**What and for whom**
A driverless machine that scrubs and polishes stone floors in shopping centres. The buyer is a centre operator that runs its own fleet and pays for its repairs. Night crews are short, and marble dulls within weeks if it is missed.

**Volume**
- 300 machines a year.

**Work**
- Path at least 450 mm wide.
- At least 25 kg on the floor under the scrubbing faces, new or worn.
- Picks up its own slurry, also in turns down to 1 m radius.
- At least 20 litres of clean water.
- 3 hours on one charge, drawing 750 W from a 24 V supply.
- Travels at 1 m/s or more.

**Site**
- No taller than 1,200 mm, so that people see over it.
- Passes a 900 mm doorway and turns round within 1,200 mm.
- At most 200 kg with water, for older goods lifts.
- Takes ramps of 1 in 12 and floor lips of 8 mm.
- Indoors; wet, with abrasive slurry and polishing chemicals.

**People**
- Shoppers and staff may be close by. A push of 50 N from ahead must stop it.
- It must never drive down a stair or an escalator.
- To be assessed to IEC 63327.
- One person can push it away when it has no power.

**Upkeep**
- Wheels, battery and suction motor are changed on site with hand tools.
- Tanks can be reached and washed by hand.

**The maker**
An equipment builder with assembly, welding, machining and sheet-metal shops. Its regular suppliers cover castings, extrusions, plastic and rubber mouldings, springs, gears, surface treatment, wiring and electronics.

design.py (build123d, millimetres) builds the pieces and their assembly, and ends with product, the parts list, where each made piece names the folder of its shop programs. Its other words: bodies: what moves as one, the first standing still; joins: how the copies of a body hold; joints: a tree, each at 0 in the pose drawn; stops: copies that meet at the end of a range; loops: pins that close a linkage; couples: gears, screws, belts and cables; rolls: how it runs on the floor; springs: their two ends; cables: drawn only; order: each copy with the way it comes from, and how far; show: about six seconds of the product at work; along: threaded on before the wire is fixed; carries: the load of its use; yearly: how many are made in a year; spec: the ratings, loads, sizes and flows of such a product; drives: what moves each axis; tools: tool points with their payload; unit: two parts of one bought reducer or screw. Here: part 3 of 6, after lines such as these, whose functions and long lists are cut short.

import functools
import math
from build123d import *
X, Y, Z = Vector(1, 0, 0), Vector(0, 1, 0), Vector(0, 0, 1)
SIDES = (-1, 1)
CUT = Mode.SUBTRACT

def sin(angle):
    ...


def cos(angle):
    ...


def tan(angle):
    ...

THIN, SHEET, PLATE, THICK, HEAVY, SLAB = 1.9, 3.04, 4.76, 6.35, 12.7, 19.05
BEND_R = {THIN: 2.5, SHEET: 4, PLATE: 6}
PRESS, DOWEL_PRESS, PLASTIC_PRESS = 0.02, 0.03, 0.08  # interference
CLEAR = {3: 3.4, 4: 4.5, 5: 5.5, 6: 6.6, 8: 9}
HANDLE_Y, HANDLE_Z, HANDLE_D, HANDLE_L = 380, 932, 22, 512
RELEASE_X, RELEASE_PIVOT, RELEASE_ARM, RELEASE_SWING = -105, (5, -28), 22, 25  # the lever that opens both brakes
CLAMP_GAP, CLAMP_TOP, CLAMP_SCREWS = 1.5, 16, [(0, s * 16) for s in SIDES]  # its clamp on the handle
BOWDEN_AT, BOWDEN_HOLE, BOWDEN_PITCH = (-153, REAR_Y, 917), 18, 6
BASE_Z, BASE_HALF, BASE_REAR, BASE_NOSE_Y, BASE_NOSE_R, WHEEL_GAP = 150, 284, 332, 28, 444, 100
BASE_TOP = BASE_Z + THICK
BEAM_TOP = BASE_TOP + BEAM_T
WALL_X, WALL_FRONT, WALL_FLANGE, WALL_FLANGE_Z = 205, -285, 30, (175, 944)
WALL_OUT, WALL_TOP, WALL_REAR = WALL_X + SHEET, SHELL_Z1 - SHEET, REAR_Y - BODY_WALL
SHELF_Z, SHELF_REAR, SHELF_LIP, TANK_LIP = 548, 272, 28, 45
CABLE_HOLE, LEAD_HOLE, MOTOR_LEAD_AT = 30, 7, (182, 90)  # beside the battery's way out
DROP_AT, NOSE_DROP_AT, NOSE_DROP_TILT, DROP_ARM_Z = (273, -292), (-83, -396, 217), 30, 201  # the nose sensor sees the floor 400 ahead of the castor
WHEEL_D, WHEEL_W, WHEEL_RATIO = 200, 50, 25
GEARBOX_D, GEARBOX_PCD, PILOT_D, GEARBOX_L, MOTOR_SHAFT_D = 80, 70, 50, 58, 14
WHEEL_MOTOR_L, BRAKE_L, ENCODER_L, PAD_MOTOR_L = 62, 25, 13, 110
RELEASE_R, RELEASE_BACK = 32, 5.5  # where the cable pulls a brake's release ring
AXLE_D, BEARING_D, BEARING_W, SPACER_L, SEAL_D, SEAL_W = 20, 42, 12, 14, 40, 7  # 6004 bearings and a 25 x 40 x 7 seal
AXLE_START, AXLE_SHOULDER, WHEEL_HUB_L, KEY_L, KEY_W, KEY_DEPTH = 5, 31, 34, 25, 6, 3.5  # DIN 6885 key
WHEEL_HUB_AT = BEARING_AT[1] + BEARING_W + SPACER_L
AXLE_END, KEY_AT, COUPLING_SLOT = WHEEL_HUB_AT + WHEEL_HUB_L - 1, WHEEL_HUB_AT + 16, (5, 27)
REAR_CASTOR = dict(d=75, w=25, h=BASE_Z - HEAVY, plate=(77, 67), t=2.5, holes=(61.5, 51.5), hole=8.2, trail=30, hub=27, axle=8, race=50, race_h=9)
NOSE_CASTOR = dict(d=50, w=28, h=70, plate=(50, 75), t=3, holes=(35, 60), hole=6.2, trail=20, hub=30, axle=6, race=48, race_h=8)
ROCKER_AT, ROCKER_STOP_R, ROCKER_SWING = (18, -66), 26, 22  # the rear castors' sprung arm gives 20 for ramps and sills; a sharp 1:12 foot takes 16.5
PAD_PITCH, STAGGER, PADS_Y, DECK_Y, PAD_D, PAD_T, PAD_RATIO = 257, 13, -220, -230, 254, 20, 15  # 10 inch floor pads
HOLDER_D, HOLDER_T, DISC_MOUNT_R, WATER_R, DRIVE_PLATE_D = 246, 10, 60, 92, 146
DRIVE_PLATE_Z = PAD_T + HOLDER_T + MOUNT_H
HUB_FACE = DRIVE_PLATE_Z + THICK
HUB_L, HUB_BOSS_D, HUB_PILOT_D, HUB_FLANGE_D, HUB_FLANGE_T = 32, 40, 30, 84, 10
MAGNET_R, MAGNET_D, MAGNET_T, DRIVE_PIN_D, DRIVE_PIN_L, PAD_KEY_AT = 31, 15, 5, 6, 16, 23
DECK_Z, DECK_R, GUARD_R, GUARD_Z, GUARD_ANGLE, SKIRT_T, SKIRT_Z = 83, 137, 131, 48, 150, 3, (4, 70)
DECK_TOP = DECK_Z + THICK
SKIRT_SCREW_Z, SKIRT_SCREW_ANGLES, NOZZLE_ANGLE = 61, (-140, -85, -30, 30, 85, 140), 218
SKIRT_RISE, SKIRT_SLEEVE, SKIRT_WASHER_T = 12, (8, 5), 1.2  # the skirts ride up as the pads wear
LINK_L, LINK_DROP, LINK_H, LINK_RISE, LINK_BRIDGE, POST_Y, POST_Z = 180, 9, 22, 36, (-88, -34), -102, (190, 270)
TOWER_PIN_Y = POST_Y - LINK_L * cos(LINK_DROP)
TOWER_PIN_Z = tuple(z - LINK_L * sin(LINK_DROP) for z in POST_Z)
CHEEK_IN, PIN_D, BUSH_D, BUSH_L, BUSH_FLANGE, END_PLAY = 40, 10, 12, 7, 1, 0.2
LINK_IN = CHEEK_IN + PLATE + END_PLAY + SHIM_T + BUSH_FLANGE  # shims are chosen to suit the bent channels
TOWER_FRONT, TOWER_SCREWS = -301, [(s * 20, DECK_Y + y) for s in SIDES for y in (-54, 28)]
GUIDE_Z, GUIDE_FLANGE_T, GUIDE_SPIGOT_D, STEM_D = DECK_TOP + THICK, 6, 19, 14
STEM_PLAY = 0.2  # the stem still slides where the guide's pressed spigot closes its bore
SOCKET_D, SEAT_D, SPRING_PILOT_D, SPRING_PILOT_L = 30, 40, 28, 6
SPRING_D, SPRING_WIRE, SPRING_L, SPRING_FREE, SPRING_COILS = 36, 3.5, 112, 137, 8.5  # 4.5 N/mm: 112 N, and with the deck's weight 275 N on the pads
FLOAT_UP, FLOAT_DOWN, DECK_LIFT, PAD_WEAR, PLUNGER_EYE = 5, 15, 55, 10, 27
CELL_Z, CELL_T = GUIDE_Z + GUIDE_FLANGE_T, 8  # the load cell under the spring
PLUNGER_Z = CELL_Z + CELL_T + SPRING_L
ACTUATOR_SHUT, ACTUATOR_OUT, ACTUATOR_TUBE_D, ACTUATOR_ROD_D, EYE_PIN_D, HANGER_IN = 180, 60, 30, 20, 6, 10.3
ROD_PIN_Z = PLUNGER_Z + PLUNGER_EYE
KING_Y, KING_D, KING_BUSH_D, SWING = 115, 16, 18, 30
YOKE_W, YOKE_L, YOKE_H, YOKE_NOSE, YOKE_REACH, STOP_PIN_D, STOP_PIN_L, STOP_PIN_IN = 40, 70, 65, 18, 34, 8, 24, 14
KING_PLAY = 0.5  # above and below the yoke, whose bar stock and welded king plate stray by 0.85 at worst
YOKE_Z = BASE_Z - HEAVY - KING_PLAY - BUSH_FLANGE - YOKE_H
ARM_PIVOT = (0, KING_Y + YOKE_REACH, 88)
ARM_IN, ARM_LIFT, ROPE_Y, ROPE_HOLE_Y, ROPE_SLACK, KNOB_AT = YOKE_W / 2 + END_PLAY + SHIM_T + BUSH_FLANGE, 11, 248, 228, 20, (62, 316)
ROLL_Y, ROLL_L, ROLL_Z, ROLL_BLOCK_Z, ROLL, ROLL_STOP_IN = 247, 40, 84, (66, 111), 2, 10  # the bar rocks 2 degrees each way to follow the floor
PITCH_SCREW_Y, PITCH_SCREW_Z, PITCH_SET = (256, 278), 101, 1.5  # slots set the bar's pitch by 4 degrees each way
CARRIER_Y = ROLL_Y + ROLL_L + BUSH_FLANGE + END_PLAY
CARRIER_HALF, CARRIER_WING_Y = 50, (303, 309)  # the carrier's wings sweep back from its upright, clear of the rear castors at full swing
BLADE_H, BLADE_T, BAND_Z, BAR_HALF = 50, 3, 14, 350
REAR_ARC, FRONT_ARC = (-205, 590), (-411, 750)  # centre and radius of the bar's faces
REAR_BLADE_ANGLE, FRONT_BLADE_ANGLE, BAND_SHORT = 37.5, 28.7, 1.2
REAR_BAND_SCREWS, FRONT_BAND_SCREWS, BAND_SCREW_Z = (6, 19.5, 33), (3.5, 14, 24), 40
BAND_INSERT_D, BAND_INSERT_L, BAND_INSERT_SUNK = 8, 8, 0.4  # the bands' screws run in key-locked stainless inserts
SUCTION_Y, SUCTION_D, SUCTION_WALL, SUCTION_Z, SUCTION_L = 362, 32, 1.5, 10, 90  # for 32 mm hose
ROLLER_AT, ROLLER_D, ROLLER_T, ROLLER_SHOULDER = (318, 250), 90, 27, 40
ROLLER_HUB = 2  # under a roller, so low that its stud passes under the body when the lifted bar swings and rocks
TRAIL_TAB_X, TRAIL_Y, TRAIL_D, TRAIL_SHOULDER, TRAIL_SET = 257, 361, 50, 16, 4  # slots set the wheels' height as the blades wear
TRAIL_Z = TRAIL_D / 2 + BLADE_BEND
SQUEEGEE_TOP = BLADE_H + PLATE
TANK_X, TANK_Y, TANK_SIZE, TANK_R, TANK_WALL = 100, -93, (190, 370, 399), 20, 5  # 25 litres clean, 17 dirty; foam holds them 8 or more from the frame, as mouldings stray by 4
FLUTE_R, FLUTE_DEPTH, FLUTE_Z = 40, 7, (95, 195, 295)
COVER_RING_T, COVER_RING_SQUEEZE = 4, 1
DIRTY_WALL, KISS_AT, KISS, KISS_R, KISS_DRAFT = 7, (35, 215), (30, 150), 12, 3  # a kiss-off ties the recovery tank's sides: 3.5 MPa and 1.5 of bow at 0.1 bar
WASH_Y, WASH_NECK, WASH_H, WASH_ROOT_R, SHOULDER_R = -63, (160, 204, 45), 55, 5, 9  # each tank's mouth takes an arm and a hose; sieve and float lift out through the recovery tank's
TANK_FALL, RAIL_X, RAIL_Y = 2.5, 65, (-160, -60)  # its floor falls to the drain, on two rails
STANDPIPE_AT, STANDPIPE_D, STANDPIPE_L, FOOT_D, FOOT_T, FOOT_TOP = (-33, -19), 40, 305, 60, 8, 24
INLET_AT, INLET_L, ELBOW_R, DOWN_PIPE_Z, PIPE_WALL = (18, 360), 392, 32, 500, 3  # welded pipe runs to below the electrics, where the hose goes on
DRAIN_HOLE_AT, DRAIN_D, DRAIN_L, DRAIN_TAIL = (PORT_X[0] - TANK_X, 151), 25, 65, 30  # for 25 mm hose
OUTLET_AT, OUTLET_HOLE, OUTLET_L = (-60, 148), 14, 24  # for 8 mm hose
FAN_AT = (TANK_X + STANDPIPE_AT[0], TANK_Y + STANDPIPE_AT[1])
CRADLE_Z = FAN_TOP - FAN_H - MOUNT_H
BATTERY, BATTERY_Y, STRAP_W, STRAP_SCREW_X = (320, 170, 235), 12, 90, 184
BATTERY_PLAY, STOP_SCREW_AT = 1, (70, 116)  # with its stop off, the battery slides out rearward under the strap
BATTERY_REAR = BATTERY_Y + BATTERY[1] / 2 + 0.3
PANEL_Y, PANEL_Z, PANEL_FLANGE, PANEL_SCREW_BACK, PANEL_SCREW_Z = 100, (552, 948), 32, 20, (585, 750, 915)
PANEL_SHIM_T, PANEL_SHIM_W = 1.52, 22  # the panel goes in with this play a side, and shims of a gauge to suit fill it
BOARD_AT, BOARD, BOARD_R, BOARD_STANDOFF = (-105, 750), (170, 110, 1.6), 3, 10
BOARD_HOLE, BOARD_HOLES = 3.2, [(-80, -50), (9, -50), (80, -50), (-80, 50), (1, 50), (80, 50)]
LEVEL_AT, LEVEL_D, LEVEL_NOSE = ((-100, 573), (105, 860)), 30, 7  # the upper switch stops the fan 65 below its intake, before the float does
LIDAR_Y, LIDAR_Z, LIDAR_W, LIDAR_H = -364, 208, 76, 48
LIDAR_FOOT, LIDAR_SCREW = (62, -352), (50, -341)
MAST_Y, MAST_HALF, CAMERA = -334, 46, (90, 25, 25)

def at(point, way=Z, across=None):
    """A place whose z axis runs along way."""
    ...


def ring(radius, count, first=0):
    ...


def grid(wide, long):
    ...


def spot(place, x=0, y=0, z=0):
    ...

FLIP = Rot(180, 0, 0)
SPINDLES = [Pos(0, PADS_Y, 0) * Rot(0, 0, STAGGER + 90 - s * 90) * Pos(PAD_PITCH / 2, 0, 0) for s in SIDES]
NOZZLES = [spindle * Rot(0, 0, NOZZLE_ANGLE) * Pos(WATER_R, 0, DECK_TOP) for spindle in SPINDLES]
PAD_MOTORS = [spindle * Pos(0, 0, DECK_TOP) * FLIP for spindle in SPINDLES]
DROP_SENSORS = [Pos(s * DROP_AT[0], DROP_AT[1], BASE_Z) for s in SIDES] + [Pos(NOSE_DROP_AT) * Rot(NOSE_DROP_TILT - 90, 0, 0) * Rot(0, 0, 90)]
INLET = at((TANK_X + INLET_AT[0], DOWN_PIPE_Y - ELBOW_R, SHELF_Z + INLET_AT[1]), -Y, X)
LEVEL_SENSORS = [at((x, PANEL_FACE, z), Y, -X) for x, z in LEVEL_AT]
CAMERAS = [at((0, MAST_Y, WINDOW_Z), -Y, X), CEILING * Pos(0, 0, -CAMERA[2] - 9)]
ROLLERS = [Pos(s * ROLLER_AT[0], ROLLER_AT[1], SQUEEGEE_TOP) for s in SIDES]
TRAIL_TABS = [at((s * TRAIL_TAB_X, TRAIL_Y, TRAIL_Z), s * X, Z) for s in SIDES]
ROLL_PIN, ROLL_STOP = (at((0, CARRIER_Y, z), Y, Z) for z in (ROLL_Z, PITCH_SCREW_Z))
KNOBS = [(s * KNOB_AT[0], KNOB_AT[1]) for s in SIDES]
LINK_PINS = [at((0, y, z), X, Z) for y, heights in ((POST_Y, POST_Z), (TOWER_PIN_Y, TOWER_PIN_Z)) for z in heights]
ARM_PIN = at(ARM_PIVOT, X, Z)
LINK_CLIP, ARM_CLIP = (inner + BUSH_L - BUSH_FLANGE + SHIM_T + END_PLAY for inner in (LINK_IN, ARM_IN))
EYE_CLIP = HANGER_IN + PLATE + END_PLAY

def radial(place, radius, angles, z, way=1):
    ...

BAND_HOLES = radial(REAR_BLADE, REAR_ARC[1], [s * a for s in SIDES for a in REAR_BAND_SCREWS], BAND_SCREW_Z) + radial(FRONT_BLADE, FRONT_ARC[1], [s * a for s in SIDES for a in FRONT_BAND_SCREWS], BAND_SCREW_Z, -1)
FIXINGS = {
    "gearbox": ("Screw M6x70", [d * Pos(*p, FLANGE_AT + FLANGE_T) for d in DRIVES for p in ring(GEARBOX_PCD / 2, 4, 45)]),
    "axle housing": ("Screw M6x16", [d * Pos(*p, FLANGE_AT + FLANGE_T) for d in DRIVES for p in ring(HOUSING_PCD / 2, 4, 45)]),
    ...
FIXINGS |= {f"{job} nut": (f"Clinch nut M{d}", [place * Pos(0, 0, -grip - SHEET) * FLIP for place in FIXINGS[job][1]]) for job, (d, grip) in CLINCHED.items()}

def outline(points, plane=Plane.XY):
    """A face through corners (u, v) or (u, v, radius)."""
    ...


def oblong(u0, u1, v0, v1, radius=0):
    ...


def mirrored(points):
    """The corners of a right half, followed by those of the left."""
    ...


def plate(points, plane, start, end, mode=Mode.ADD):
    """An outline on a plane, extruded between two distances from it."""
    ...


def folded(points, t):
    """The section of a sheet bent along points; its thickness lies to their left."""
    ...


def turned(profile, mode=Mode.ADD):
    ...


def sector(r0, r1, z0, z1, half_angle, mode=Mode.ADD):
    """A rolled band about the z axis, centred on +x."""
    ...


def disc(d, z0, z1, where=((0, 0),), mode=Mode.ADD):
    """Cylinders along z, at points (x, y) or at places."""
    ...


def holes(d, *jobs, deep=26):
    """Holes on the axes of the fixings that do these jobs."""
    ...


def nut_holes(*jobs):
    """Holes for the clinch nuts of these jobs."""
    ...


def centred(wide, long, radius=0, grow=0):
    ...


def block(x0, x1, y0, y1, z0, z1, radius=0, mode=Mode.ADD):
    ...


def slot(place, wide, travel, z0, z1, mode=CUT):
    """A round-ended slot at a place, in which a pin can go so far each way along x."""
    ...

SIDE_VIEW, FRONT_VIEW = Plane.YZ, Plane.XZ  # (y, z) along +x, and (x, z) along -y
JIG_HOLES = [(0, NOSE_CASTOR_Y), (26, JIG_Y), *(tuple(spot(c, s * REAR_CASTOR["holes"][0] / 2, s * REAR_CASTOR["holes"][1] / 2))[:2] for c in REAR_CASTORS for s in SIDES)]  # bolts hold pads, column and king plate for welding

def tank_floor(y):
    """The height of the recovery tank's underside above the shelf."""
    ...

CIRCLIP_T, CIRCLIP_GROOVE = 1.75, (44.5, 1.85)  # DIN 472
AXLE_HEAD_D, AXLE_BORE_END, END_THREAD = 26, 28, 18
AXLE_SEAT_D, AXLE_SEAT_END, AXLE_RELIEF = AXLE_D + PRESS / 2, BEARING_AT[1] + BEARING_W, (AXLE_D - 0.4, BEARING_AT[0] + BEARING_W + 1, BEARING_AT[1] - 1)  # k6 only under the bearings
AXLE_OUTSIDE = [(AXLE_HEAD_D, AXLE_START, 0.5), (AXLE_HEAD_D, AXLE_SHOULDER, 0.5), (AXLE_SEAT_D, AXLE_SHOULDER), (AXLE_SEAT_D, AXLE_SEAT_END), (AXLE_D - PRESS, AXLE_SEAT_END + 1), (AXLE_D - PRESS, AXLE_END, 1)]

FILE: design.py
def keyway(middle):
    """The seat of a DIN 6885 key, on the +x side of a shaft along z."""
    half = (KEY_W - PRESS) / 2
    plate(oblong(-half, half, middle - KEY_L / 2, middle + KEY_L / 2, half), SIDE_VIEW, AXLE_D / 2 - KEY_DEPTH, AXLE_D, CUT)


def tapped_end(thread, end, way, deep=END_THREAD):
    """A tapped hole in the end of a shaft along z, drilled deeper for the tap."""
    core, drilled = thread - 1.2, deep + 5
    turned([(0, end), (thread, end), (thread, end + way * deep), (core, end + way * deep), (core, end + way * drilled), (0, end + way * (drilled + 0.3 * core))], CUT)


def make_axle():
    with BuildPart() as axle:
        turned([(0, AXLE_BORE_END), (MOTOR_SHAFT_D, AXLE_BORE_END), (MOTOR_SHAFT_D, AXLE_START, 0.5), *AXLE_OUTSIDE, (0, AXLE_END)])
        plate(oblong(-COUPLING_SLOT[0] / 2, COUPLING_SLOT[0] / 2, 0, COUPLING_SLOT[1], COUPLING_SLOT[0] / 2), SIDE_VIEW, 0, AXLE_HEAD_D, CUT)  # takes the gearbox's key
        turned([(d, z) for d, z, _ in oblong(AXLE_RELIEF[0], AXLE_HEAD_D, *AXLE_RELIEF[1:])], CUT)
        keyway(KEY_AT)
        tapped_end(8, AXLE_END, -1)
    return axle.part


SPACER_D, SPACER_BORE = 25, 20.1


def make_axle_spacer():
    with BuildPart() as spacer:  # the outer one is the seal's running face
        turned([(SPACER_BORE, 0), (SPACER_D, 0, 0.5), (SPACER_D, SPACER_L, 0.5), (SPACER_BORE, SPACER_L)])
    return spacer.part


def make_end_washer():
    with BuildPart() as washer:
        disc(28, 0, PLATE)
        disc(CLEAR[8], 0, PLATE, mode=CUT)
    return washer.part


# Pad deck and its lift

KEY_TOP = 12.8  # DIN 6885 hub keyway, from the axis


def make_deck_plate():
    with BuildPart() as deck:
        disc(2 * DECK_R, DECK_Z, DECK_TOP, SPINDLES)
        block(-70, 70, DECK_Y - 75, DECK_Y + 65, DECK_Z, DECK_TOP)
        disc(PILOT_D + 0.2, 0, THICK, PAD_MOTORS, CUT)
        disc(GUIDE_SPIGOT_D, DECK_Z, DECK_TOP, [(0, DECK_Y)], CUT)
        disc(6, -THICK, 0, NOZZLES, CUT)
        holes(CLEAR[6], "pad motor", "tower")
    return deck.part


def make_guard():
    with BuildPart() as guard:
        sector(GUARD_R, GUARD_R + SHEET, GUARD_Z, DECK_Z, GUARD_ANGLE)
        disc(CLEAR[4], -2, 5, radial(Pos(), GUARD_R, SKIRT_SCREW_ANGLES, SKIRT_SCREW_Z), CUT)
    return guard.part


def make_skirt():
    with BuildPart() as skirt:  # closed all along its guard; a disc is pulled off from below, with the deck raised and the key off
        sector(GUARD_R + SHEET, GUARD_R + SHEET + SKIRT_T, *SKIRT_Z, GUARD_ANGLE)
        for place in radial(Pos(), GUARD_R, SKIRT_SCREW_ANGLES, SKIRT_SCREW_Z - SKIRT_RISE / 2):
            slot(place, SKIRT_SLEEVE[0] + 0.4, SKIRT_RISE / 2 - 0.2, 0, 8)
    return skirt.part


HUB_OUTSIDE = [(HUB_PILOT_D, DRIVE_PLATE_Z, 1), (HUB_PILOT_D, HUB_FACE), (HUB_FLANGE_D, HUB_FACE, 0.5), (HUB_FLANGE_D, HUB_FACE + HUB_FLANGE_T, 0.5), (HUB_BOSS_D, HUB_FACE + HUB_FLANGE_T), (HUB_BOSS_D, DRIVE_PLATE_Z + HUB_L, 0.5)]


def make_hub():
    with BuildPart() as hub:
        turned([(AXLE_D, DRIVE_PLATE_Z), *HUB_OUTSIDE, (AXLE_D, DRIVE_PLATE_Z + HUB_L, 0.5)])
        block(0, KEY_TOP, -KEY_W / 2, KEY_W / 2, DRIVE_PLATE_Z, DECK_Z, mode=CUT)
        disc(MAGNET_D + 0.1, HUB_FACE, HUB_FACE + MAGNET_T, ring(MAGNET_R, 3, 60), CUT)
        disc(DRIVE_PIN_D - DOWEL_PRESS, HUB_FACE, HUB_FACE + HUB_FLANGE_T, ring(MAGNET_R, 3), CUT)
    return hub.part


CONE_L, CONE_TIP, CONE_POCKET = 14, 18, 15
CONE_OUTSIDE = [(HUB_PILOT_D - 2, 0), (HUB_PILOT_D - 2, 2), (CONE_TIP, CONE_L)]


def make_hub_cone():
    with BuildPart() as cone:  # holds the hub on its shaft, and leads a disc that is offered 6 aside on to the pilot
        turned([(CLEAR[8], 0), *CONE_OUTSIDE, (CONE_POCKET, CONE_L), (CONE_POCKET, PLATE), (CLEAR[8], PLATE)])
    return cone.part


PIN_HOLE, PIN_LEAD_IN = DRIVE_PIN_D + 0.5, 9.5


def make_drive_plate():
    with BuildPart() as drive:
        disc(DRIVE_PLATE_D, DRIVE_PLATE_Z, HUB_FACE)
        disc(HUB_PILOT_D + 0.3, DRIVE_PLATE_Z, HUB_FACE, mode=CUT)
        with Locations(*[Pos(*p, HUB_FACE) for p in ring(MAGNET_R, 3)]):
            CounterSinkHole(PIN_HOLE / 2, PIN_LEAD_IN / 2, counter_sink_angle=90)
        disc(6, DRIVE_PLATE_Z, HUB_FACE, ring(DISC_MOUNT_R, 4, 45), CUT)
    return drive.part


HOLDER_EYE, WATER_HOLE, WATER_HOLES, SINK_D = 60, 20, 12, 13.5


def make_pad_holder():
    with BuildPart() as holder:
        disc(HOLDER_D, PAD_T, PAD_T + HOLDER_T)
        disc(HOLDER_EYE, PAD_T, PAD_T + HOLDER_T, mode=CUT)
        disc(WATER_HOLE, PAD_T, PAD_T + HOLDER_T, ring(WATER_R, WATER_HOLES), CUT)
        with Locations(*[Pos(*p, PAD_T) * FLIP for p in ring(DISC_MOUNT_R, 4, 45)]):
            CounterSinkHole(CLEAR[6] / 2, SINK_D / 2, counter_sink_angle=90)
    return holder.part


def make_tower():
    half, rear = CHEEK_IN + PLATE, TOWER_PIN_Y + 26
    with BuildPart() as tower:
        plate(folded([(-half, rear), (-half, TOWER_FRONT), (half, TOWER_FRONT), (half, rear)], PLATE), Plane.XY, GUIDE_Z, TOWER_PIN_Z[1] + 15)
        disc(PIN_D, -half, half, LINK_PINS[2:], CUT)
    return tower.part


def make_tower_foot():
    with BuildPart() as foot:
        block(-CHEEK_IN - 9, CHEEK_IN + 9, TOWER_FRONT - 4, DECK_Y + 40, DECK_TOP, GUIDE_Z, 8)
        disc(GUIDE_SPIGOT_D + 0.4, DECK_TOP, GUIDE_Z, [(0, DECK_Y)], CUT)
        holes(6, "tower")
    return foot.part

def make_link():
    half, bridge, rise, end = LINK_IN + PLATE, LINK_BRIDGE, LINK_RISE, LINK_H / 2
    with BuildPart() as link:
        plate(folded([(half, -end), (half, rise), (-half, rise), (-half, -end)], PLATE), FRONT_VIEW, -end, LINK_L + end)
        plate([(end, -end, end), (end, end, end), (bridge[1], end, 6), (bridge[1], rise), (bridge[0], rise), (bridge[0], end, 6), (-LINK_L - end, end, end), (-LINK_L - end, -end, end)], SIDE_VIEW, -half, half, Mode.INTERSECT)
        disc(BUSH_D - PRESS, -half, half, [at((0, y, 0), X) for y in (0, -LINK_L)], CUT)
    return link.part


PIN_PLAY, PIN_TAIL = 0.05, 3
PINS = {"Link pin": (PIN_D, LINK_CLIP, 8, 1.05), "Arm pin": (PIN_D, ARM_CLIP, 8, 1.05), "Eye pin": (EYE_PIN_D, EYE_CLIP, 5, 0.75)}  # with DIN 6799 grooves


def clip_pin(d, reach, groove, width):
    half = [(d - PIN_PLAY, reach), (groove, reach), (groove, reach + width), (d - PIN_PLAY, reach + width), (d - PIN_PLAY, reach + width + PIN_TAIL, 0.5), (0, reach + width + PIN_TAIL)]
    with BuildPart() as pin:
        turned([*half, *((p[0], -p[1], *p[2:]) for p in half[::-1])])
    return pin.part


def make_link_pin():
    return clip_pin(*PINS["Link pin"])


def make_arm_pin():
    return clip_pin(*PINS["Arm pin"])


def make_eye_pin():
    return clip_pin(*PINS["Eye pin"])


SPRING_Z, GUIDE_TOP = CELL_Z + CELL_T, PLUNGER_Z - SPRING_PILOT_L - FLOAT_DOWN
GUIDE_OUTSIDE = [(GUIDE_SPIGOT_D + PLASTIC_PRESS, DECK_Z + 0.5, 0.5), (GUIDE_SPIGOT_D + PLASTIC_PRESS, GUIDE_Z), (SEAT_D, GUIDE_Z), (SEAT_D, CELL_Z), (SPRING_PILOT_D, CELL_Z), (SPRING_PILOT_D, GUIDE_TOP, 1)]


def make_spring_guide():
    with BuildPart() as guide:
        turned([(STEM_D, DECK_Z + 0.5), *GUIDE_OUTSIDE, (STEM_D, GUIDE_TOP)])
    return guide.part


def make_spring():
    with BuildPart() as spring:
        disc(SPRING_D, 0, SPRING_L)
        disc(SPRING_D - 2 * SPRING_WIRE, 0, SPRING_L, mode=CUT)
    return spring.part


PLUNGER_FOOT, PLUNGER_TOP, SOCKET_FLOOR = DECK_Z - FLOAT_UP, ROD_PIN_Z + 10, ROD_PIN_Z - 11
PLUNGER_OUTSIDE = [(STEM_D - STEM_PLAY, PLUNGER_FOOT, 0.5), (STEM_D - STEM_PLAY, PLUNGER_Z - SPRING_PILOT_L), (SPRING_PILOT_D, PLUNGER_Z - SPRING_PILOT_L, 1), (SPRING_PILOT_D, PLUNGER_Z), (SEAT_D, PLUNGER_Z),
                   (SEAT_D, PLUNGER_Z + 4), (SOCKET_D, PLUNGER_Z + 4), (SOCKET_D, PLUNGER_TOP, 0.5)]
SOCKET_BORE = [(ACTUATOR_ROD_D + 1, PLUNGER_TOP, 0.5), (ACTUATOR_ROD_D + 1, SOCKET_FLOOR)]


def make_plunger():
    with BuildPart() as plunger:
        turned([(0, PLUNGER_FOOT), *PLUNGER_OUTSIDE, *SOCKET_BORE, (0, SOCKET_FLOOR)])
        tapped_end(8, PLUNGER_FOOT, 1)
        disc(EYE_PIN_D, -SOCKET_D, SOCKET_D, [at((0, 0, ROD_PIN_Z), X)], CUT)
    return plunger.part


# Squeegee

KING_OUTSIDE, ROLL_OUTSIDE = ([(26, foot - 4, 0.5), (26, foot), (KING_D - PIN_PLAY, foot), (KING_D - PIN_PLAY, end, 0.5)]
                              for foot, end in ((YOKE_Z - BUSH_FLANGE - KING_PLAY, BASE_Z), (-ROLL_L - 2 * (BUSH_FLANGE + END_PLAY), 0)))


def headed_pin(outside):
    with BuildPart() as pin:
        turned([(0, outside[0][1]), *outside, (0, outside[-1][1])])
        tapped_end(8, outside[-1][1], -1)
    return pin.part


def make_king_pin():
    return headed_pin(KING_OUTSIDE)


def make_roll_pin():
    return headed_pin(ROLL_OUTSIDE)


def make_king_plate():
    with BuildPart() as king:
        block(-36, 36, KING_Y - 22, KING_Y + YOKE_REACH + 18, BASE_Z - HEAVY, BASE_Z, 12)
        disc(KING_D, BASE_Z - HEAVY, BASE_Z, [(0, KING_Y)], CUT)
        disc(CLEAR[8], BASE_Z - HEAVY, BASE_Z, [JIG_HOLES[1]], CUT)
        with BuildSketch(Plane.XY.offset(BASE_Z)):
            SlotArc(CenterArc((0, KING_Y), YOKE_REACH, 90 - SWING + 0.8, 2 * SWING - 1.6), STOP_PIN_D + 1)  # ends the squeegee's swing
        extrude(amount=-HEAVY, mode=CUT)
    return king.part


def make_yoke():
    with BuildPart() as yoke:
        block(-YOKE_W / 2, YOKE_W / 2, KING_Y - YOKE_NOSE, KING_Y - YOKE_NOSE + YOKE_L, YOKE_Z, YOKE_Z + YOKE_H)
        disc(KING_BUSH_D - PRESS, YOKE_Z, YOKE_Z + YOKE_H, [(0, KING_Y)], CUT)
        disc(PIN_D, -YOKE_W, YOKE_W, [ARM_PIN], CUT)
        disc(STOP_PIN_D - DOWEL_PRESS, ARM_PIVOT[2], YOKE_Z + YOKE_H, [(0, KING_Y + YOKE_REACH)], CUT)
    return yoke.part


def make_squeegee_arm():
    half, z0, (_, y, z), end, top = ARM_IN + PLATE, SQUEEGEE_TOP, ARM_PIVOT, ROLL_Y + ROLL_L - 0.5, ROLL_BLOCK_Z[1]
    with BuildPart() as arm:
        plate(folded([(-half, top), (-half, z0), (half, z0), (half, top)], PLATE), FRONT_VIEW, -end, 13 - y)
        plate([(y - 13, z0), (end, z0), (end, top, 6), (ROLL_Y, top), (ROLL_Y - 30, z + 13), (y - 13, z + 13, 13)], SIDE_VIEW, -half, half, Mode.INTERSECT)
        disc(BUSH_D - PRESS, -half, half, [ARM_PIN], CUT)
        slot(at((0, PITCH_SCREW_Y[0], PITCH_SCREW_Z), X, Z), CLEAR[6], PITCH_SET, -half, half)
        disc(CLEAR[6], -half, half, [at((0, PITCH_SCREW_Y[1], PITCH_SCREW_Z), X)], CUT)
        disc(CLEAR[4], z0, z0 + PLATE, [(0, ROPE_HOLE_Y)], CUT)  # for the lifting rope
    return arm.part


PITCH_THREAD = 12


def make_roll_block():
    with BuildPart() as housing:
        block(-ARM_IN, ARM_IN, ROLL_Y, ROLL_Y + ROLL_L, *ROLL_BLOCK_Z)
        disc(KING_BUSH_D - PRESS, -2 * ROLL_L, 0, [ROLL_PIN], CUT)
        disc(DRIVE_PIN_D - DOWEL_PRESS, -2 * ROLL_L, 0, [ROLL_STOP], CUT)
        holes(6, "pitch washer", deep=PLATE + PITCH_THREAD)
    return housing.part


ROLL_STOP_HOLE = round(DRIVE_PIN_D + 2 * (PITCH_SCREW_Z - ROLL_Z) * sin(ROLL), 1)


def make_bar_carrier():
    z0, top, wing, rear, flat = SQUEEGEE_TOP, ROLL_BLOCK_Z[1], KNOB_AT[0] + 18, KNOB_AT[1] + 16, CARRIER_Y + PLATE + BEND_R[PLATE]
    with BuildPart() as carrier_plate:
        plate(folded([(CARRIER_Y, top), (CARRIER_Y, z0), (rear, z0)], PLATE), SIDE_VIEW, -CARRIER_HALF, CARRIER_HALF)
        plate(mirrored([(CARRIER_HALF, z0), (CARRIER_HALF, z0 + 40, 6), (16, top, 8)]), FRONT_VIEW, -rear, -CARRIER_Y, Mode.INTERSECT)
        plate(mirrored([(CARRIER_HALF, flat), (CARRIER_HALF, CARRIER_WING_Y[0], 3), (wing, CARRIER_WING_Y[1], 6), (wing, rear)]), Plane.XY, z0, z0 + PLATE)
        for x, y in KNOBS:
            slot(at((x, y + 20, z0), Z, Y), CLEAR[8], 20, 0, PLATE)  # open to the rear: with the knobs slack the bar slides off, and a snagged one breaks away
        disc(CLEAR[8], 0, PLATE, [ROLL_PIN], CUT)
        disc(ROLL_STOP_HOLE, 0, PLATE, [ROLL_STOP], CUT)
    return carrier_plate.part


def crescent(grow, z0, z1):
    """The plan of the squeegee's bar, grown by so much at front and rear."""
    disc(2 * (REAR_ARC[1] + grow), z0, z1, [(0, REAR_ARC[0])])
    disc(2 * (FRONT_ARC[1] - grow), z0, z1, [(0, FRONT_ARC[0])], CUT)
    block(-BAR_HALF, BAR_HALF, 0, 500, z0, z1, mode=Mode.INTERSECT)


BAND_HOLE_DEPTH, SUCTION_HOLE = 9.5, SUCTION_D + 0.5


def make_squeegee_bar():
    with BuildPart() as bar:
        crescent(0, BLADE_H - SLAB, BLADE_H)
        disc(SUCTION_HOLE, 0, BLADE_H, [(0, SUCTION_Y)], CUT)
        holes(5, "squeegee bar")
        disc(BAND_INSERT_D, -BAND_HOLE_DEPTH, 1, BAND_HOLES, CUT)
    return bar.part


def make_squeegee_plate():
    tab, bend = (TRAIL_Y - 15, TRAIL_Y + 15), TRAIL_TAB_X - PLATE - BEND_R[PLATE] - 3
    with BuildPart() as top:
        crescent(BLADE_T + THIN, BLADE_H, SQUEEGEE_TOP)
        plate(mirrored([(KNOB_AT[0] + 16, KNOB_AT[1] - 12, 15), (KNOB_AT[0] + 40, 340)]), Plane.XY, BLADE_H, SQUEEGEE_TOP)
        for s in SIDES:
            plate([(s * x, *p) for x, *p in ((ROLLER_AT[0] - 34, 290), (ROLLER_AT[0] - 10, ROLLER_AT[1] - 13, 12), (ROLLER_AT[0] + 13, ROLLER_AT[1] - 13, 12), (ROLLER_AT[0] + 13, 270))], Plane.XY, BLADE_H, SQUEEGEE_TOP)
            plate([(s * x, y) for x, y in ((bend - 75, 355), (bend - 30, tab[1]), (bend, tab[1]), (bend, 325))], Plane.XY, BLADE_H, SQUEEGEE_TOP)
            section = folded([(bend - 2, BLADE_H), (TRAIL_TAB_X - PLATE, BLADE_H), (TRAIL_TAB_X - PLATE, TRAIL_Z - TRAIL_SET - 10)], PLATE)
            plate([(s * x, *p) for x, *p in section], FRONT_VIEW, -tab[1], -tab[0])
        disc(SUCTION_D + 0.2, BLADE_H, SQUEEGEE_TOP, [(0, SUCTION_Y)], CUT)
        disc(10.5, BLADE_H, SQUEEGEE_TOP, KNOBS, CUT)  # for DIN 929 weld nuts
        disc(6.2, -PLATE, 0, ROLLERS, CUT)
        for place in TRAIL_TABS:
            slot(place, 6.3, TRAIL_SET, -PLATE, 0)
        holes(CLEAR[5], "squeegee bar")
    return top.part


def blade(r0, r1, z0, half_angle, screws, notches=()):
    with BuildPart() as strip:
        sector(r0, r1, z0, BLADE_H, half_angle)
        disc(CLEAR[5], -2, 6, radial(Pos(), r0, [s * a for s in SIDES for a in screws], BAND_SCREW_Z), CUT)
        for place in radial(Pos(), r0, notches, 0):
            plate(oblong(-6, 6, -3, 3), Plane(place), -2, 6, CUT)  # lets the water in
    return strip.part


def make_rear_blade():
    return blade(REAR_ARC[1], REAR_ARC[1] + BLADE_T, 0, REAR_BLADE_ANGLE, REAR_BAND_SCREWS)


def make_front_blade():
    return blade(FRONT_ARC[1] - BLADE_T, FRONT_ARC[1], 0, FRONT_BLADE_ANGLE, FRONT_BAND_SCREWS, range(-20, 21, 8))


def make_rear_band():
    return blade(REAR_ARC[1] + BLADE_T, REAR_ARC[1] + BLADE_T + THIN, BAND_Z, REAR_BLADE_ANGLE - BAND_SHORT, REAR_BAND_SCREWS)


def make_front_band():
    return blade(FRONT_ARC[1] - BLADE_T - THIN, FRONT_ARC[1] - BLADE_T, BAND_Z, FRONT_BLADE_ANGLE - BAND_SHORT, FRONT_BAND_SCREWS)


def tube(d, wall_t, length):
    with BuildPart() as pipe:
        disc(d, 0, length)
        disc(d - 2 * wall_t, 0, length, mode=CUT)
    return pipe.part


def make_suction_tube():
    return tube(SUCTION_D, SUCTION_WALL, SUCTION_L)


ROLLER_BORE, ROLLER_PLAY, ROLLER_TOP = 8.1, 0.2, ROLLER_HUB + ROLLER_T
ROLLER_OUTSIDE = [(20, ROLLER_PLAY), (20, ROLLER_HUB), (ROLLER_D, ROLLER_HUB, 2), (ROLLER_D, ROLLER_TOP, 2), (22, ROLLER_TOP), (22, ROLLER_TOP + 5, 1), (13, ROLLER_TOP + 5), (13, ROLLER_SHOULDER - ROLLER_PLAY)]
TRAIL_OUTSIDE = [(16, ROLLER_PLAY), (16, 1), (TRAIL_D, 1, 1.5), (TRAIL_D, TRAIL_SHOULDER - ROLLER_PLAY, 1.5)]


def runner(outside):
    with BuildPart() as wheel:
        turned([(ROLLER_BORE, outside[0][1]), *outside, (ROLLER_BORE, outside[-1][1])])
    return wheel.part


def make_roller():
    return runner(ROLLER_OUTSIDE)


def make_trail_wheel():
    return runner(TRAIL_OUTSIDE)


# Tanks

DOME_H, DOME_R = 14, 8  # closes a tank's neck in the mould, and is routed off


def add_neck(tank, inset):
    """Rounds the top of a tank's body and raises its neck."""
    roof = TANK_SIZE[2] - inset
    fillet(tank.faces().sort_by(Axis.Z)[-1].edges(), SHOULDER_R - inset)
    plate(centred(*WASH_NECK, -inset), Plane(Pos(0, WASH_Y)), roof, roof + WASH_H + DOME_H)
    shoulder, dome = tank.faces().filter_by(Plane.XY).sort_by(Axis.Z)[-2:]
    root, crown = shoulder.inner_wires()[0].edges(), dome.edges()
    fillet(root, WASH_ROOT_R + inset)
    fillet(crown, DOME_R - inset)


@functools.cache
def tank_body(inset):
    wide, long, high = TANK_SIZE
    with BuildPart() as tank:
        block(inset - wide / 2, wide / 2 - inset, inset - long / 2, long / 2 - inset, inset, high - inset)
        fillet(tank.edges() - tank.faces().sort_by(Axis.Z)[-1].edges(), TANK_R - inset)
        add_neck(tank, inset)
        disc(2 * (FLUTE_R + inset), -long, long, [at((s * (wide / 2 + FLUTE_R - FLUTE_DEPTH), 0, z), Y) for s in SIDES for z in FLUTE_Z], CUT)
    return tank.part


@functools.cache
def recovery_body(inset):
    wide, long, high = TANK_SIZE
    end, roof = long / 2 - inset, high - inset
    with BuildPart() as tank:
        plate([*((y, tank_floor(y) + inset / cos(TANK_FALL)) for y in (-end, end)), (end, roof), (-end, roof)], SIDE_VIEW, inset - wide / 2, wide / 2 - inset)
        fillet(tank.edges() - tank.faces().sort_by(Axis.Z)[-1].edges(), TANK_R - inset)
        add_neck(tank, inset)
        extrude(outline(centred(*KISS, KISS[0] / 2, inset), Plane((0, *KISS_AT), Y, X)), amount=wide / 2, both=True, taper=-KISS_DRAFT, mode=CUT)
        fillet([edge for side in tank.faces().filter_by(SIDE_VIEW) for wire in side.inner_wires() for edge in wire.edges()], KISS_R - inset)
    return tank.part


TANK_HOLES = {  # diameter, and place on the outer face
    "Clean tank": [(OUTLET_HOLE, Pos(*OUTLET_AT) * FLIP)],
    "Recovery tank": [*((d, Pos(x, y, tank_floor(y)) * FLIP) for d, (x, y) in ((FOOT_D, STANDPIPE_AT), (DRAIN_D, DRAIN_HOLE_AT))), (SUCTION_D, at((INLET_AT[0], TANK_SIZE[1] / 2, INLET_AT[1]), Y))]}


def tank(name, body, wall_t, top):
    with BuildPart() as vessel:
        add(body(0))
        add(body(wall_t), mode=CUT)
        block(-200, 200, -200, 200, top, top + 50, mode=CUT)
        for d, place in TANK_HOLES[name]:
            disc(d, -wall_t - 2, 2, [place], CUT)
    return vessel.part


def make_clean_tank():
    return tank("Clean tank", tank_body, TANK_WALL, TANK_SIZE[2] + WASH_H)


def make_recovery_tank():
    return tank("Recovery tank", recovery_body, DIRTY_WALL, TANK_SIZE[2] + WASH_H)


PLUG_L, COVER_T, KNOB_THREAD, VENT_D, VENT_R = 25, 5, 21, 3, 30


def make_vented_cover():
    with BuildPart() as lid:  # it lies loose on its gasket and lifts off by its knob; as it fits both tanks, its top is engraved CLEAN, which is not drawn
        add(make_tank_cover())
        disc(VENT_D, -PLUG_L, COVER_T, [(0, VENT_R)], CUT)  # the clean tank breathes here, above its rim and over the drained well
    return lid.part


WASH_PLUG = -DIRTY_WALL - 1.5
GASKET_INSIDE = WASH_PLUG - 0.5  # it is stretched onto the plug


def make_tank_cover():
    with BuildPart() as lid:  # it lies loose on its gasket, and the fan's suction draws it down with 290 N
        plate(centred(*WASH_NECK), Plane.XY, 0, COVER_T)
        plate(centred(*WASH_NECK, WASH_PLUG), Plane.XY, -PLUG_L, 0)
        tapped_end(8, COVER_T, -1, KNOB_THREAD)
    return lid.part


def make_cover_gasket():
    with BuildPart() as gasket:
        plate(centred(*WASH_NECK), Plane.XY, -COVER_RING_T, 0)
        plate(centred(*WASH_NECK, GASKET_INSIDE), Plane.XY, -COVER_RING_T, 0, CUT)
    return gasket.part


FOOT_OUTSIDE = [(FOOT_D - 0.2, -FOOT_T, 1), (FOOT_D - 0.2, FOOT_TOP, 1)]
FOOT_INSIDE = [(STANDPIPE_D, FOOT_TOP, 0.5), (STANDPIPE_D, 0), (STANDPIPE_D - 2 * PIPE_WALL, 0), (STANDPIPE_D - 2 * PIPE_WALL, -FOOT_T)]


def make_standpipe_foot():
    with BuildPart() as foot:
        turned(FOOT_OUTSIDE + FOOT_INSIDE)
    return foot.part


def make_standpipe():
    return tube(STANDPIPE_D, PIPE_WALL, STANDPIPE_L)


DOWN_PIPE_L = SHELF_Z + INLET_AT[1] - ELBOW_R - DOWN_PIPE_Z


def make_inlet_pipe():
    return tube(SUCTION_D, PIPE_WALL, INLET_L)


def make_down_pipe():
    return tube(SUCTION_D, PIPE_WALL, DOWN_PIPE_L)


def make_drain_pipe():
    return tube(DRAIN_D, PIPE_WALL, DRAIN_L)


BARB_BORE = 5
OUTLET_OUTSIDE = [(7, -OUTLET_L), (9, 6 - OUTLET_L), (9, -5), (24, -5), (24, 0), (OUTLET_HOLE - 0.1, 0), (OUTLET_HOLE - 0.1, TANK_WALL, 0.5)]


def make_outlet():
    bore = [(BARB_BORE, TANK_WALL), (BARB_BORE, -OUTLET_L)]
    with BuildPart() as outlet:
        turned(OUTLET_OUTSIDE + bore)
    return outlet.part


# Brackets for the fan and the electrics

def make_fan_cradle():
    x, y = FAN_AT
    with BuildPart() as cradle:
        plate(folded([(x - 60, CRADLE_Z - SHEET), (WALL_X, CRADLE_Z - SHEET), (WALL_X, CRADLE_Z + 40)], SHEET), FRONT_VIEW, -y - 88, 88 - y)
        disc(96, CRADLE_Z - SHEET, CRADLE_Z, [FAN_AT], CUT)
        nut_holes("fan mount")
        holes(CLEAR[6], "cradle", deep=4)
    return cradle.part


def make_battery_tray():
    front, z = BATTERY_Y - BATTERY[1] / 2 - 0.3 - THIN, BASE_TOP
    with BuildPart() as tray:
        plate(folded([(front, z + 20), (front, z), (BATTERY_REAR - 1, z)], THIN), SIDE_VIEW, -BATTERY[0] / 2, BATTERY[0] / 2)
        block(-STRAP_SCREW_X - 12, STRAP_SCREW_X + 12, BATTERY_Y - STRAP_W / 2, BATTERY_Y + STRAP_W / 2, z, z + THIN, 8)
        holes(CLEAR[6], "battery")
    return tray.part


def make_battery_strap():
    half, foot, top = BATTERY[0] / 2 + 0.3, BASE_TOP + THIN, BASE_TOP + THIN + BATTERY[2] + BATTERY_PLAY
    with BuildPart() as strap:
        plate(folded([(-STRAP_SCREW_X - 12, foot), (-half, foot), (-half, top), (half, top), (half, foot), (STRAP_SCREW_X + 12, foot)], THIN), FRONT_VIEW, -BATTERY_Y - STRAP_W / 2, STRAP_W / 2 - BATTERY_Y)
        holes(CLEAR[6], "battery")
    return strap.part


def make_battery_stop():
    x, y = STOP_SCREW_AT
    with BuildPart() as stop:
        plate(folded([(BATTERY_REAR, BASE_TOP + 35), (BATTERY_REAR, BASE_TOP), (y + 12, BASE_TOP)], SHEET), SIDE_VIEW, -x - 20, x + 20)
        holes(CLEAR[6], "battery stop")
    return stop.part


def make_panel():
    half = WALL_X - PANEL_SHIM_T
    with BuildPart() as panel:
        plate(folded([(-half, PANEL_Y + PANEL_FLANGE), (-half, PANEL_Y), (half, PANEL_Y), (half, PANEL_Y + PANEL_FLANGE)], SHEET), Plane.XY, *PANEL_Z)
        slot(at((INLET.position.X, PANEL_Y, PANEL_Z[1]), Y, Z), SUCTION_D + 14, PANEL_Z[1] - INLET.position.Z, 0, SHEET)  # the inlet pipe comes down this way
        disc(LEVEL_D + 1, -SHEET, 0, LEVEL_SENSORS, CUT)
        nut_holes("unit", "level sensor", "panel")
        disc(4.2, 0, SHEET, FIXINGS["board standoff"][1], CUT)
    return panel.part


def make_panel_shim():
    rear = PANEL_Y + PANEL_FLANGE
    with BuildPart() as shim:  # it slides in from behind, past the slack screws
        plate(oblong(rear - PANEL_SHIM_W, rear, PANEL_SCREW_Z[0] - 15, PANEL_SCREW_Z[-1] + 15, 2), SIDE_VIEW, -PANEL_SHIM_T / 2, PANEL_SHIM_T / 2)
        for z in PANEL_SCREW_Z:
            slot(at((0, PANEL_Y, z), X, Y), CLEAR[5], PANEL_SCREW_BACK, -PANEL_SHIM_T, PANEL_SHIM_T)
    return shim.part


def make_control_board():
    with BuildPart() as board:
        block(-BOARD[0] / 2, BOARD[0] / 2, -BOARD[1] / 2, BOARD[1] / 2, 0, BOARD[2], BOARD_R)
        disc(BOARD_HOLE, 0, BOARD[2], BOARD_HOLES, CUT)
    return board.part


def make_lidar_bracket():
    back, top, (half, front), (x, y, z) = LIDAR_Y + LIDAR_W / 2 + SHEET, LIDAR_Z + LIDAR_H - 2, LIDAR_FOOT, NOSE_DROP_AT
    low, root, left = BEAM_TOP + 9, DROP_ARM_Z - 9, x - 17
    knee, tip = ((y - (level - z) * tan(NOSE_DROP_TILT), level) for level in (DROP_ARM_Z, z + 10))
    with BuildPart() as bracket:
        plate(folded([(front, BEAM_TOP), (back, BEAM_TOP), (back, top)], SHEET), SIDE_VIEW, left, half)
        plate([(half, BEAM_TOP), (half, BEAM_TOP + 12), (34, BEAM_TOP + 32), (34, top, 5), (-34, top, 5), (-34, root, 5), (left, root), (left, low, 5), (-half, low), (-half, BEAM_TOP)], FRONT_VIEW, 300, 400, Mode.INTERSECT)
        plate(folded([tip, knee, (back - SHEET, DROP_ARM_Z), (back - SHEET, root - 1)], SHEET), SIDE_VIEW, left, x + 17)  # the drop sensor's arm, above the lidar's plane
        holes(CLEAR[5], "lidar bracket", deep=4)
        holes(CLEAR[4], "lidar", "nose sensor", deep=4)
        disc(LEAD_HOLE, 0, SHEET, DROP_SENSORS[2:], CUT)
    return bracket.part


def make_camera_mast():
    toe = spot(CAMERAS[1], 0, -CAMERA[1] / 2, CAMERA[2] - 4)
    down = spot(CAMERAS[1], 0, -CAMERA[1] / 2, 0) - toe
    knee = toe + down * ((MAST_Y - toe.Y) / down.Y)
    with BuildPart() as mast:
        plate(folded([(MAST_Y + 33, WALL_TOP), (MAST_Y, WALL_TOP), (MAST_Y, knee.Z), (toe.Y, toe.Z)], SHEET), SIDE_VIEW, -MAST_HALF, MAST_HALF)
        nut_holes("mast")
        holes(CLEAR[3], "camera", deep=4)
    return mast.part



def ring_part(outer, inner, z0, z1, edge=0):
    with BuildPart() as part:
        turned([(inner, z0), *((outer, z, edge) if edge else (outer, z) for z in (z0, z1)), (inner, z1)])
    return part.part


def make_gearbox():
    with BuildPart() as case:
        turned([(25.1, 3), (PILOT_D - 0.05, 3, 0.5), (PILOT_D - 0.05, 0), (GEARBOX_D, 0, 1), (GEARBOX_D, -GEARBOX_L, 1), (22, -GEARBOX_L), (22, 6 - GEARBOX_L), (60.1, 6 - GEARBOX_L), (60.1, -16), (25.1, -16)])
        disc(6, -12, 0, ring(GEARBOX_PCD / 2, 4, 45), CUT)
    return case.part


def carrier():
    turned([(0, 14 - GEARBOX_L), (21, 14 - GEARBOX_L), (21, 6.1 - GEARBOX_L), (60, 6.1 - GEARBOX_L), (60, -16.1), (25, -16.1), (25, 3), (0, 3)])


def make_wheel_output():
    with BuildPart() as output:
        carrier()
        turned([(0, 3), (MOTOR_SHAFT_D - 0.02, 3), (MOTOR_SHAFT_D - 0.02, AXLE_BORE_END - 1, 0.5), (0, AXLE_BORE_END - 1)])
        plate(oblong(-2.49, 2.49, AXLE_START + 2, COUPLING_SLOT[1] - 1, 2.49), SIDE_VIEW, 0, MOTOR_SHAFT_D / 2 + 2)
    return output.part


PAD_SHAFT_END = DECK_TOP - DRIVE_PLATE_Z - 1


def make_pad_output():
    with BuildPart() as output:
        carrier()
        shoulder = DECK_TOP - DRIVE_PLATE_Z - HUB_L
        turned([(0, 3), (25, 3), (25, shoulder), (AXLE_D - 0.02, shoulder), (AXLE_D - 0.02, PAD_SHAFT_END, 1), (0, PAD_SHAFT_END)])
        keyway(PAD_KEY_AT)
        tapped_end(8, PAD_SHAFT_END, -1)
    return output.part


PLUG_R, PLUG_AT = 40, 16


def stator(length):
    back = -GEARBOX_L - length
    with BuildPart() as motor:
        turned([(10.1, -GEARBOX_L), (GEARBOX_D - 2, -GEARBOX_L), (GEARBOX_D - 2, back, 2), (10.1, back), (10.1, back + 8), (41, back + 8), (41, -GEARBOX_L - 8), (10.1, -GEARBOX_L - 8)])
        disc(17, GEARBOX_D / 2 - 3, PLUG_R + 3, [at((0, 0, back + PLUG_AT), -X)])  # the lead is plugged in here once the drive is in the frame
        disc(12, PLUG_R, PLUG_R + 3, [at((0, 0, back + PLUG_AT), -X)], CUT)
    return motor.part


def rotor(length, tail):
    back = -GEARBOX_L - length
    with BuildPart() as shaft:
        turned([(0, 13 - GEARBOX_L), (20, 13 - GEARBOX_L), (20, 1 - GEARBOX_L), (10, 1 - GEARBOX_L), (10, -GEARBOX_L - 8.1), (40, -GEARBOX_L - 8.1), (40, back + 8.1), (10, back + 8.1), (10, back - tail), (0, back - tail)])
    return shaft.part


def make_wheel_stator():
    return stator(WHEEL_MOTOR_L)


def make_wheel_rotor():
    return rotor(WHEEL_MOTOR_L, BRAKE_L + 8)


def make_pad_stator():
    return stator(PAD_MOTOR_L)


def make_pad_rotor():
    return rotor(PAD_MOTOR_L, 0)


BRAKE_AT = -GEARBOX_L - WHEEL_MOTOR_L - BRAKE_L


def make_brake():
    with BuildPart() as brake:
        add(ring_part(72, 10.1, BRAKE_AT, BRAKE_AT + BRAKE_L, 1))
        block(-21, -16, RELEASE_R - 5, RELEASE_R + 5, BRAKE_AT - 10, BRAKE_AT + 2)  # stop for the cable's sheath
        disc(5.2, -21, -16, [at((0, RELEASE_R, BRAKE_AT - RELEASE_BACK), X)], CUT)
    return brake.part


def make_release_ring():
    with BuildPart() as release:  # turned by its cable, it lifts the brake's plate on three balls
        add(ring_part(58, 48.2, BRAKE_AT - 4, BRAKE_AT - 0.1))
        block(4, 10, RELEASE_R - 6, RELEASE_R + 5, BRAKE_AT - 10, BRAKE_AT - 0.1)
    return release.part


NIPPLE_Z = RELEASE_PIVOT[1] - RELEASE_ARM

def make_release_clamp():
    with BuildPart() as clamp:
        block(-9, 9, -22, 22, -17, -CLAMP_GAP / 2, 3)
        plate([(-22, -13, 3), (14, -13, 3), (14, -36, 6), (-10, NIPPLE_Z - 6, 4), (-22, NIPPLE_Z - 6, 3)], FRONT_VIEW, -10, 10)
        block(-16, 20, -6.1, 6.1, NIPPLE_Z - 10, -17, mode=CUT)
        disc(HANDLE_D, -9, 9, [at((0, 0, 0), X)], CUT)
        disc(6, -10, 10, [at((RELEASE_PIVOT[0], 0, RELEASE_PIVOT[1]), Y)])
        disc(5.2, -22, -16, [at((0, s * BOWDEN_PITCH / 2, NIPPLE_Z), X) for s in SIDES], CUT)
        disc(5, -17, 0, CLAMP_SCREWS, CUT)
    return clamp.part


def make_release_cap():
    with BuildPart() as cap:
        block(-9, 9, -22, 22, CLAMP_GAP / 2, CLAMP_TOP, 3)
        disc(HANDLE_D, -9, 9, [at((0, 0, 0), X)], CUT)
        disc(CLEAR[5], 0, CLAMP_TOP, CLAMP_SCREWS, CUT)
    return cap.part


def make_release_lever():
    with BuildPart() as lever:
        plate([(-2, -21, 5), (12, -21, 5), (16, -31), (120, -80, 3), (117, -87, 3), (14, -41, 4), (10, NIPPLE_Z - 6, 3), (-2, NIPPLE_Z - 6, 2)], FRONT_VIEW, -6, 6)
        disc(6.1, -6, 6, [at((RELEASE_PIVOT[0], 0, RELEASE_PIVOT[1]), Y)], CUT)
    return lever.part


def make_encoder():
    with BuildPart() as encoder:
        turned([(0, BRAKE_AT - ENCODER_L), (48, BRAKE_AT - ENCODER_L, 2), (48, BRAKE_AT), (10.1, BRAKE_AT), (10.1, BRAKE_AT - 9), (0, BRAKE_AT - 9)])
    return encoder.part


def make_bearing_inner():
    return ring_part(27, AXLE_D, 0, BEARING_W)


def make_bearing_outer():
    return ring_part(BEARING_D, 27.1, 0, BEARING_W, 0.3)


def make_circlip():
    with BuildPart() as clip:
        disc(CIRCLIP_GROOVE[0], 0, CIRCLIP_T)
        disc(CIRCLIP_GROOVE[0] - 6.6, 0, CIRCLIP_T, [(0, -0.8)], CUT)
        disc(7.4, 0, CIRCLIP_T, [(s * 6, -17.4) for s in SIDES])
        block(-3.55, 3.55, -25, 0, 0, CIRCLIP_T, mode=CUT)
        disc(2.5, 0, CIRCLIP_T, [(s * 6, -17.6) for s in SIDES], CUT)
    return clip.part


def make_shaft_seal():
    with BuildPart() as seal:
        turned([(SEAL_D, 0, 0.5), (SEAL_D, SEAL_W), (SPACER_D + 2, SEAL_W), (SPACER_D, 2), (SPACER_D + 4, 1), (SPACER_D + 5, SEAL_W - 2), (SEAL_D - 4, SEAL_W - 2), (SEAL_D - 4, 0)])
    return seal.part


def make_key():
    with BuildPart() as key:
        block(-KEY_L / 2, KEY_L / 2, -KEY_W / 2, KEY_W / 2, 0, KEY_W, KEY_W / 2)
    return key.part


RIM_D, TYRE_AT = 168, 70


def make_wheel_centre():
    hub, web = (WHEEL_HUB_AT, WHEEL_HUB_AT + WHEEL_HUB_L), (96, 104)
    with BuildPart() as centre:
        turned([(AXLE_D + 0.03, hub[0], 0.5), (42, hub[0]), (46, web[0]), (RIM_D - 14, web[0]), (RIM_D - 10, TYRE_AT), (RIM_D, TYRE_AT), (RIM_D, TYRE_AT + WHEEL_W), (RIM_D - 10, TYRE_AT + WHEEL_W),
                (RIM_D - 14, web[1]), (46, web[1]), (42, hub[1]), (AXLE_D + 0.03, hub[1])])
        block(0, KEY_TOP, -KEY_W / 2, KEY_W / 2, *hub, mode=CUT)
    return centre.part


def make_tyre():
    with BuildPart() as tyre:
        revolve(outline([(RIM_D / 2, TYRE_AT), (WHEEL_D / 2, TYRE_AT, 8), (WHEEL_D / 2, TYRE_AT + WHEEL_W, 8), (RIM_D / 2, TYRE_AT + WHEEL_W)], Plane.XZ), Axis.Z)
    return tyre.part


def castor_plate(c):
    crown = -c["t"] - c["race_h"]
    with BuildPart() as top:
        block(*(s * size / 2 for size in c["plate"] for s in SIDES), -c["t"], 0, 5)
        turned([(0, 0), (c["race"], 0), (c["race"], crown + 0.1, 2), (10, crown + 0.1), (10, crown - c["t"] - 0.1), (18, crown - c["t"] - 0.1), (18, crown - c["t"] - 2), (0, crown - c["t"] - 2)])
        disc(c["hole"], -c["t"], 0, grid(*c["holes"]), CUT)
    return top.part


def castor_axle(c):
    return at((-c["trail"], 0, c["d"] / 2 - c["h"]), Y, X)


def make_nose_castor_fork():
    c = NOSE_CASTOR
    crown, inner, x, z, r = -c["t"] - c["race_h"], c["hub"] / 2 + 0.1, -c["trail"], c["d"] / 2 - c["h"], c["race"] / 2
    with BuildPart() as fork:
        plate([(r - 6, crown), (-r, crown), (x - 11, z - 9, 8), (x + 6, z - 9, 8), (r - 6, crown - 8)], FRONT_VIEW, -inner - c["t"], inner + c["t"])
        block(-100, 100, -inner, inner, -c["h"], crown - c["t"], mode=CUT)
        disc(c["race"], crown - c["t"], crown)
        disc(10.1, crown - c["t"], crown, mode=CUT)
        disc(c["axle"], -inner - c["t"] - 2, inner + c["t"] + 2, [castor_axle(c)])
    return fork.part


def castor_wheel(c):
    with BuildPart() as wheel:
        half = [(c["axle"] + 0.1, c["hub"] / 2), (2 * c["axle"], c["hub"] / 2), (2 * c["axle"], c["w"] / 2 - 3), (c["d"] - 20, c["w"] / 2 - 3), (c["d"] - 18, c["w"] / 2), (c["d"], c["w"] / 2, 3)]
        turned([*half, *((p[0], -p[1], *p[2:]) for p in half[::-1])])
    return wheel.part


def make_rear_castor_plate():
    return castor_plate(REAR_CASTOR)


ROCKER = at((ROCKER_AT[0], 0, ROCKER_AT[1]), Y, X)
ROCKER_IN = REAR_CASTOR["hub"] / 2 + 0.1
ROCKER_OUT = ROCKER_IN + REAR_CASTOR["t"]
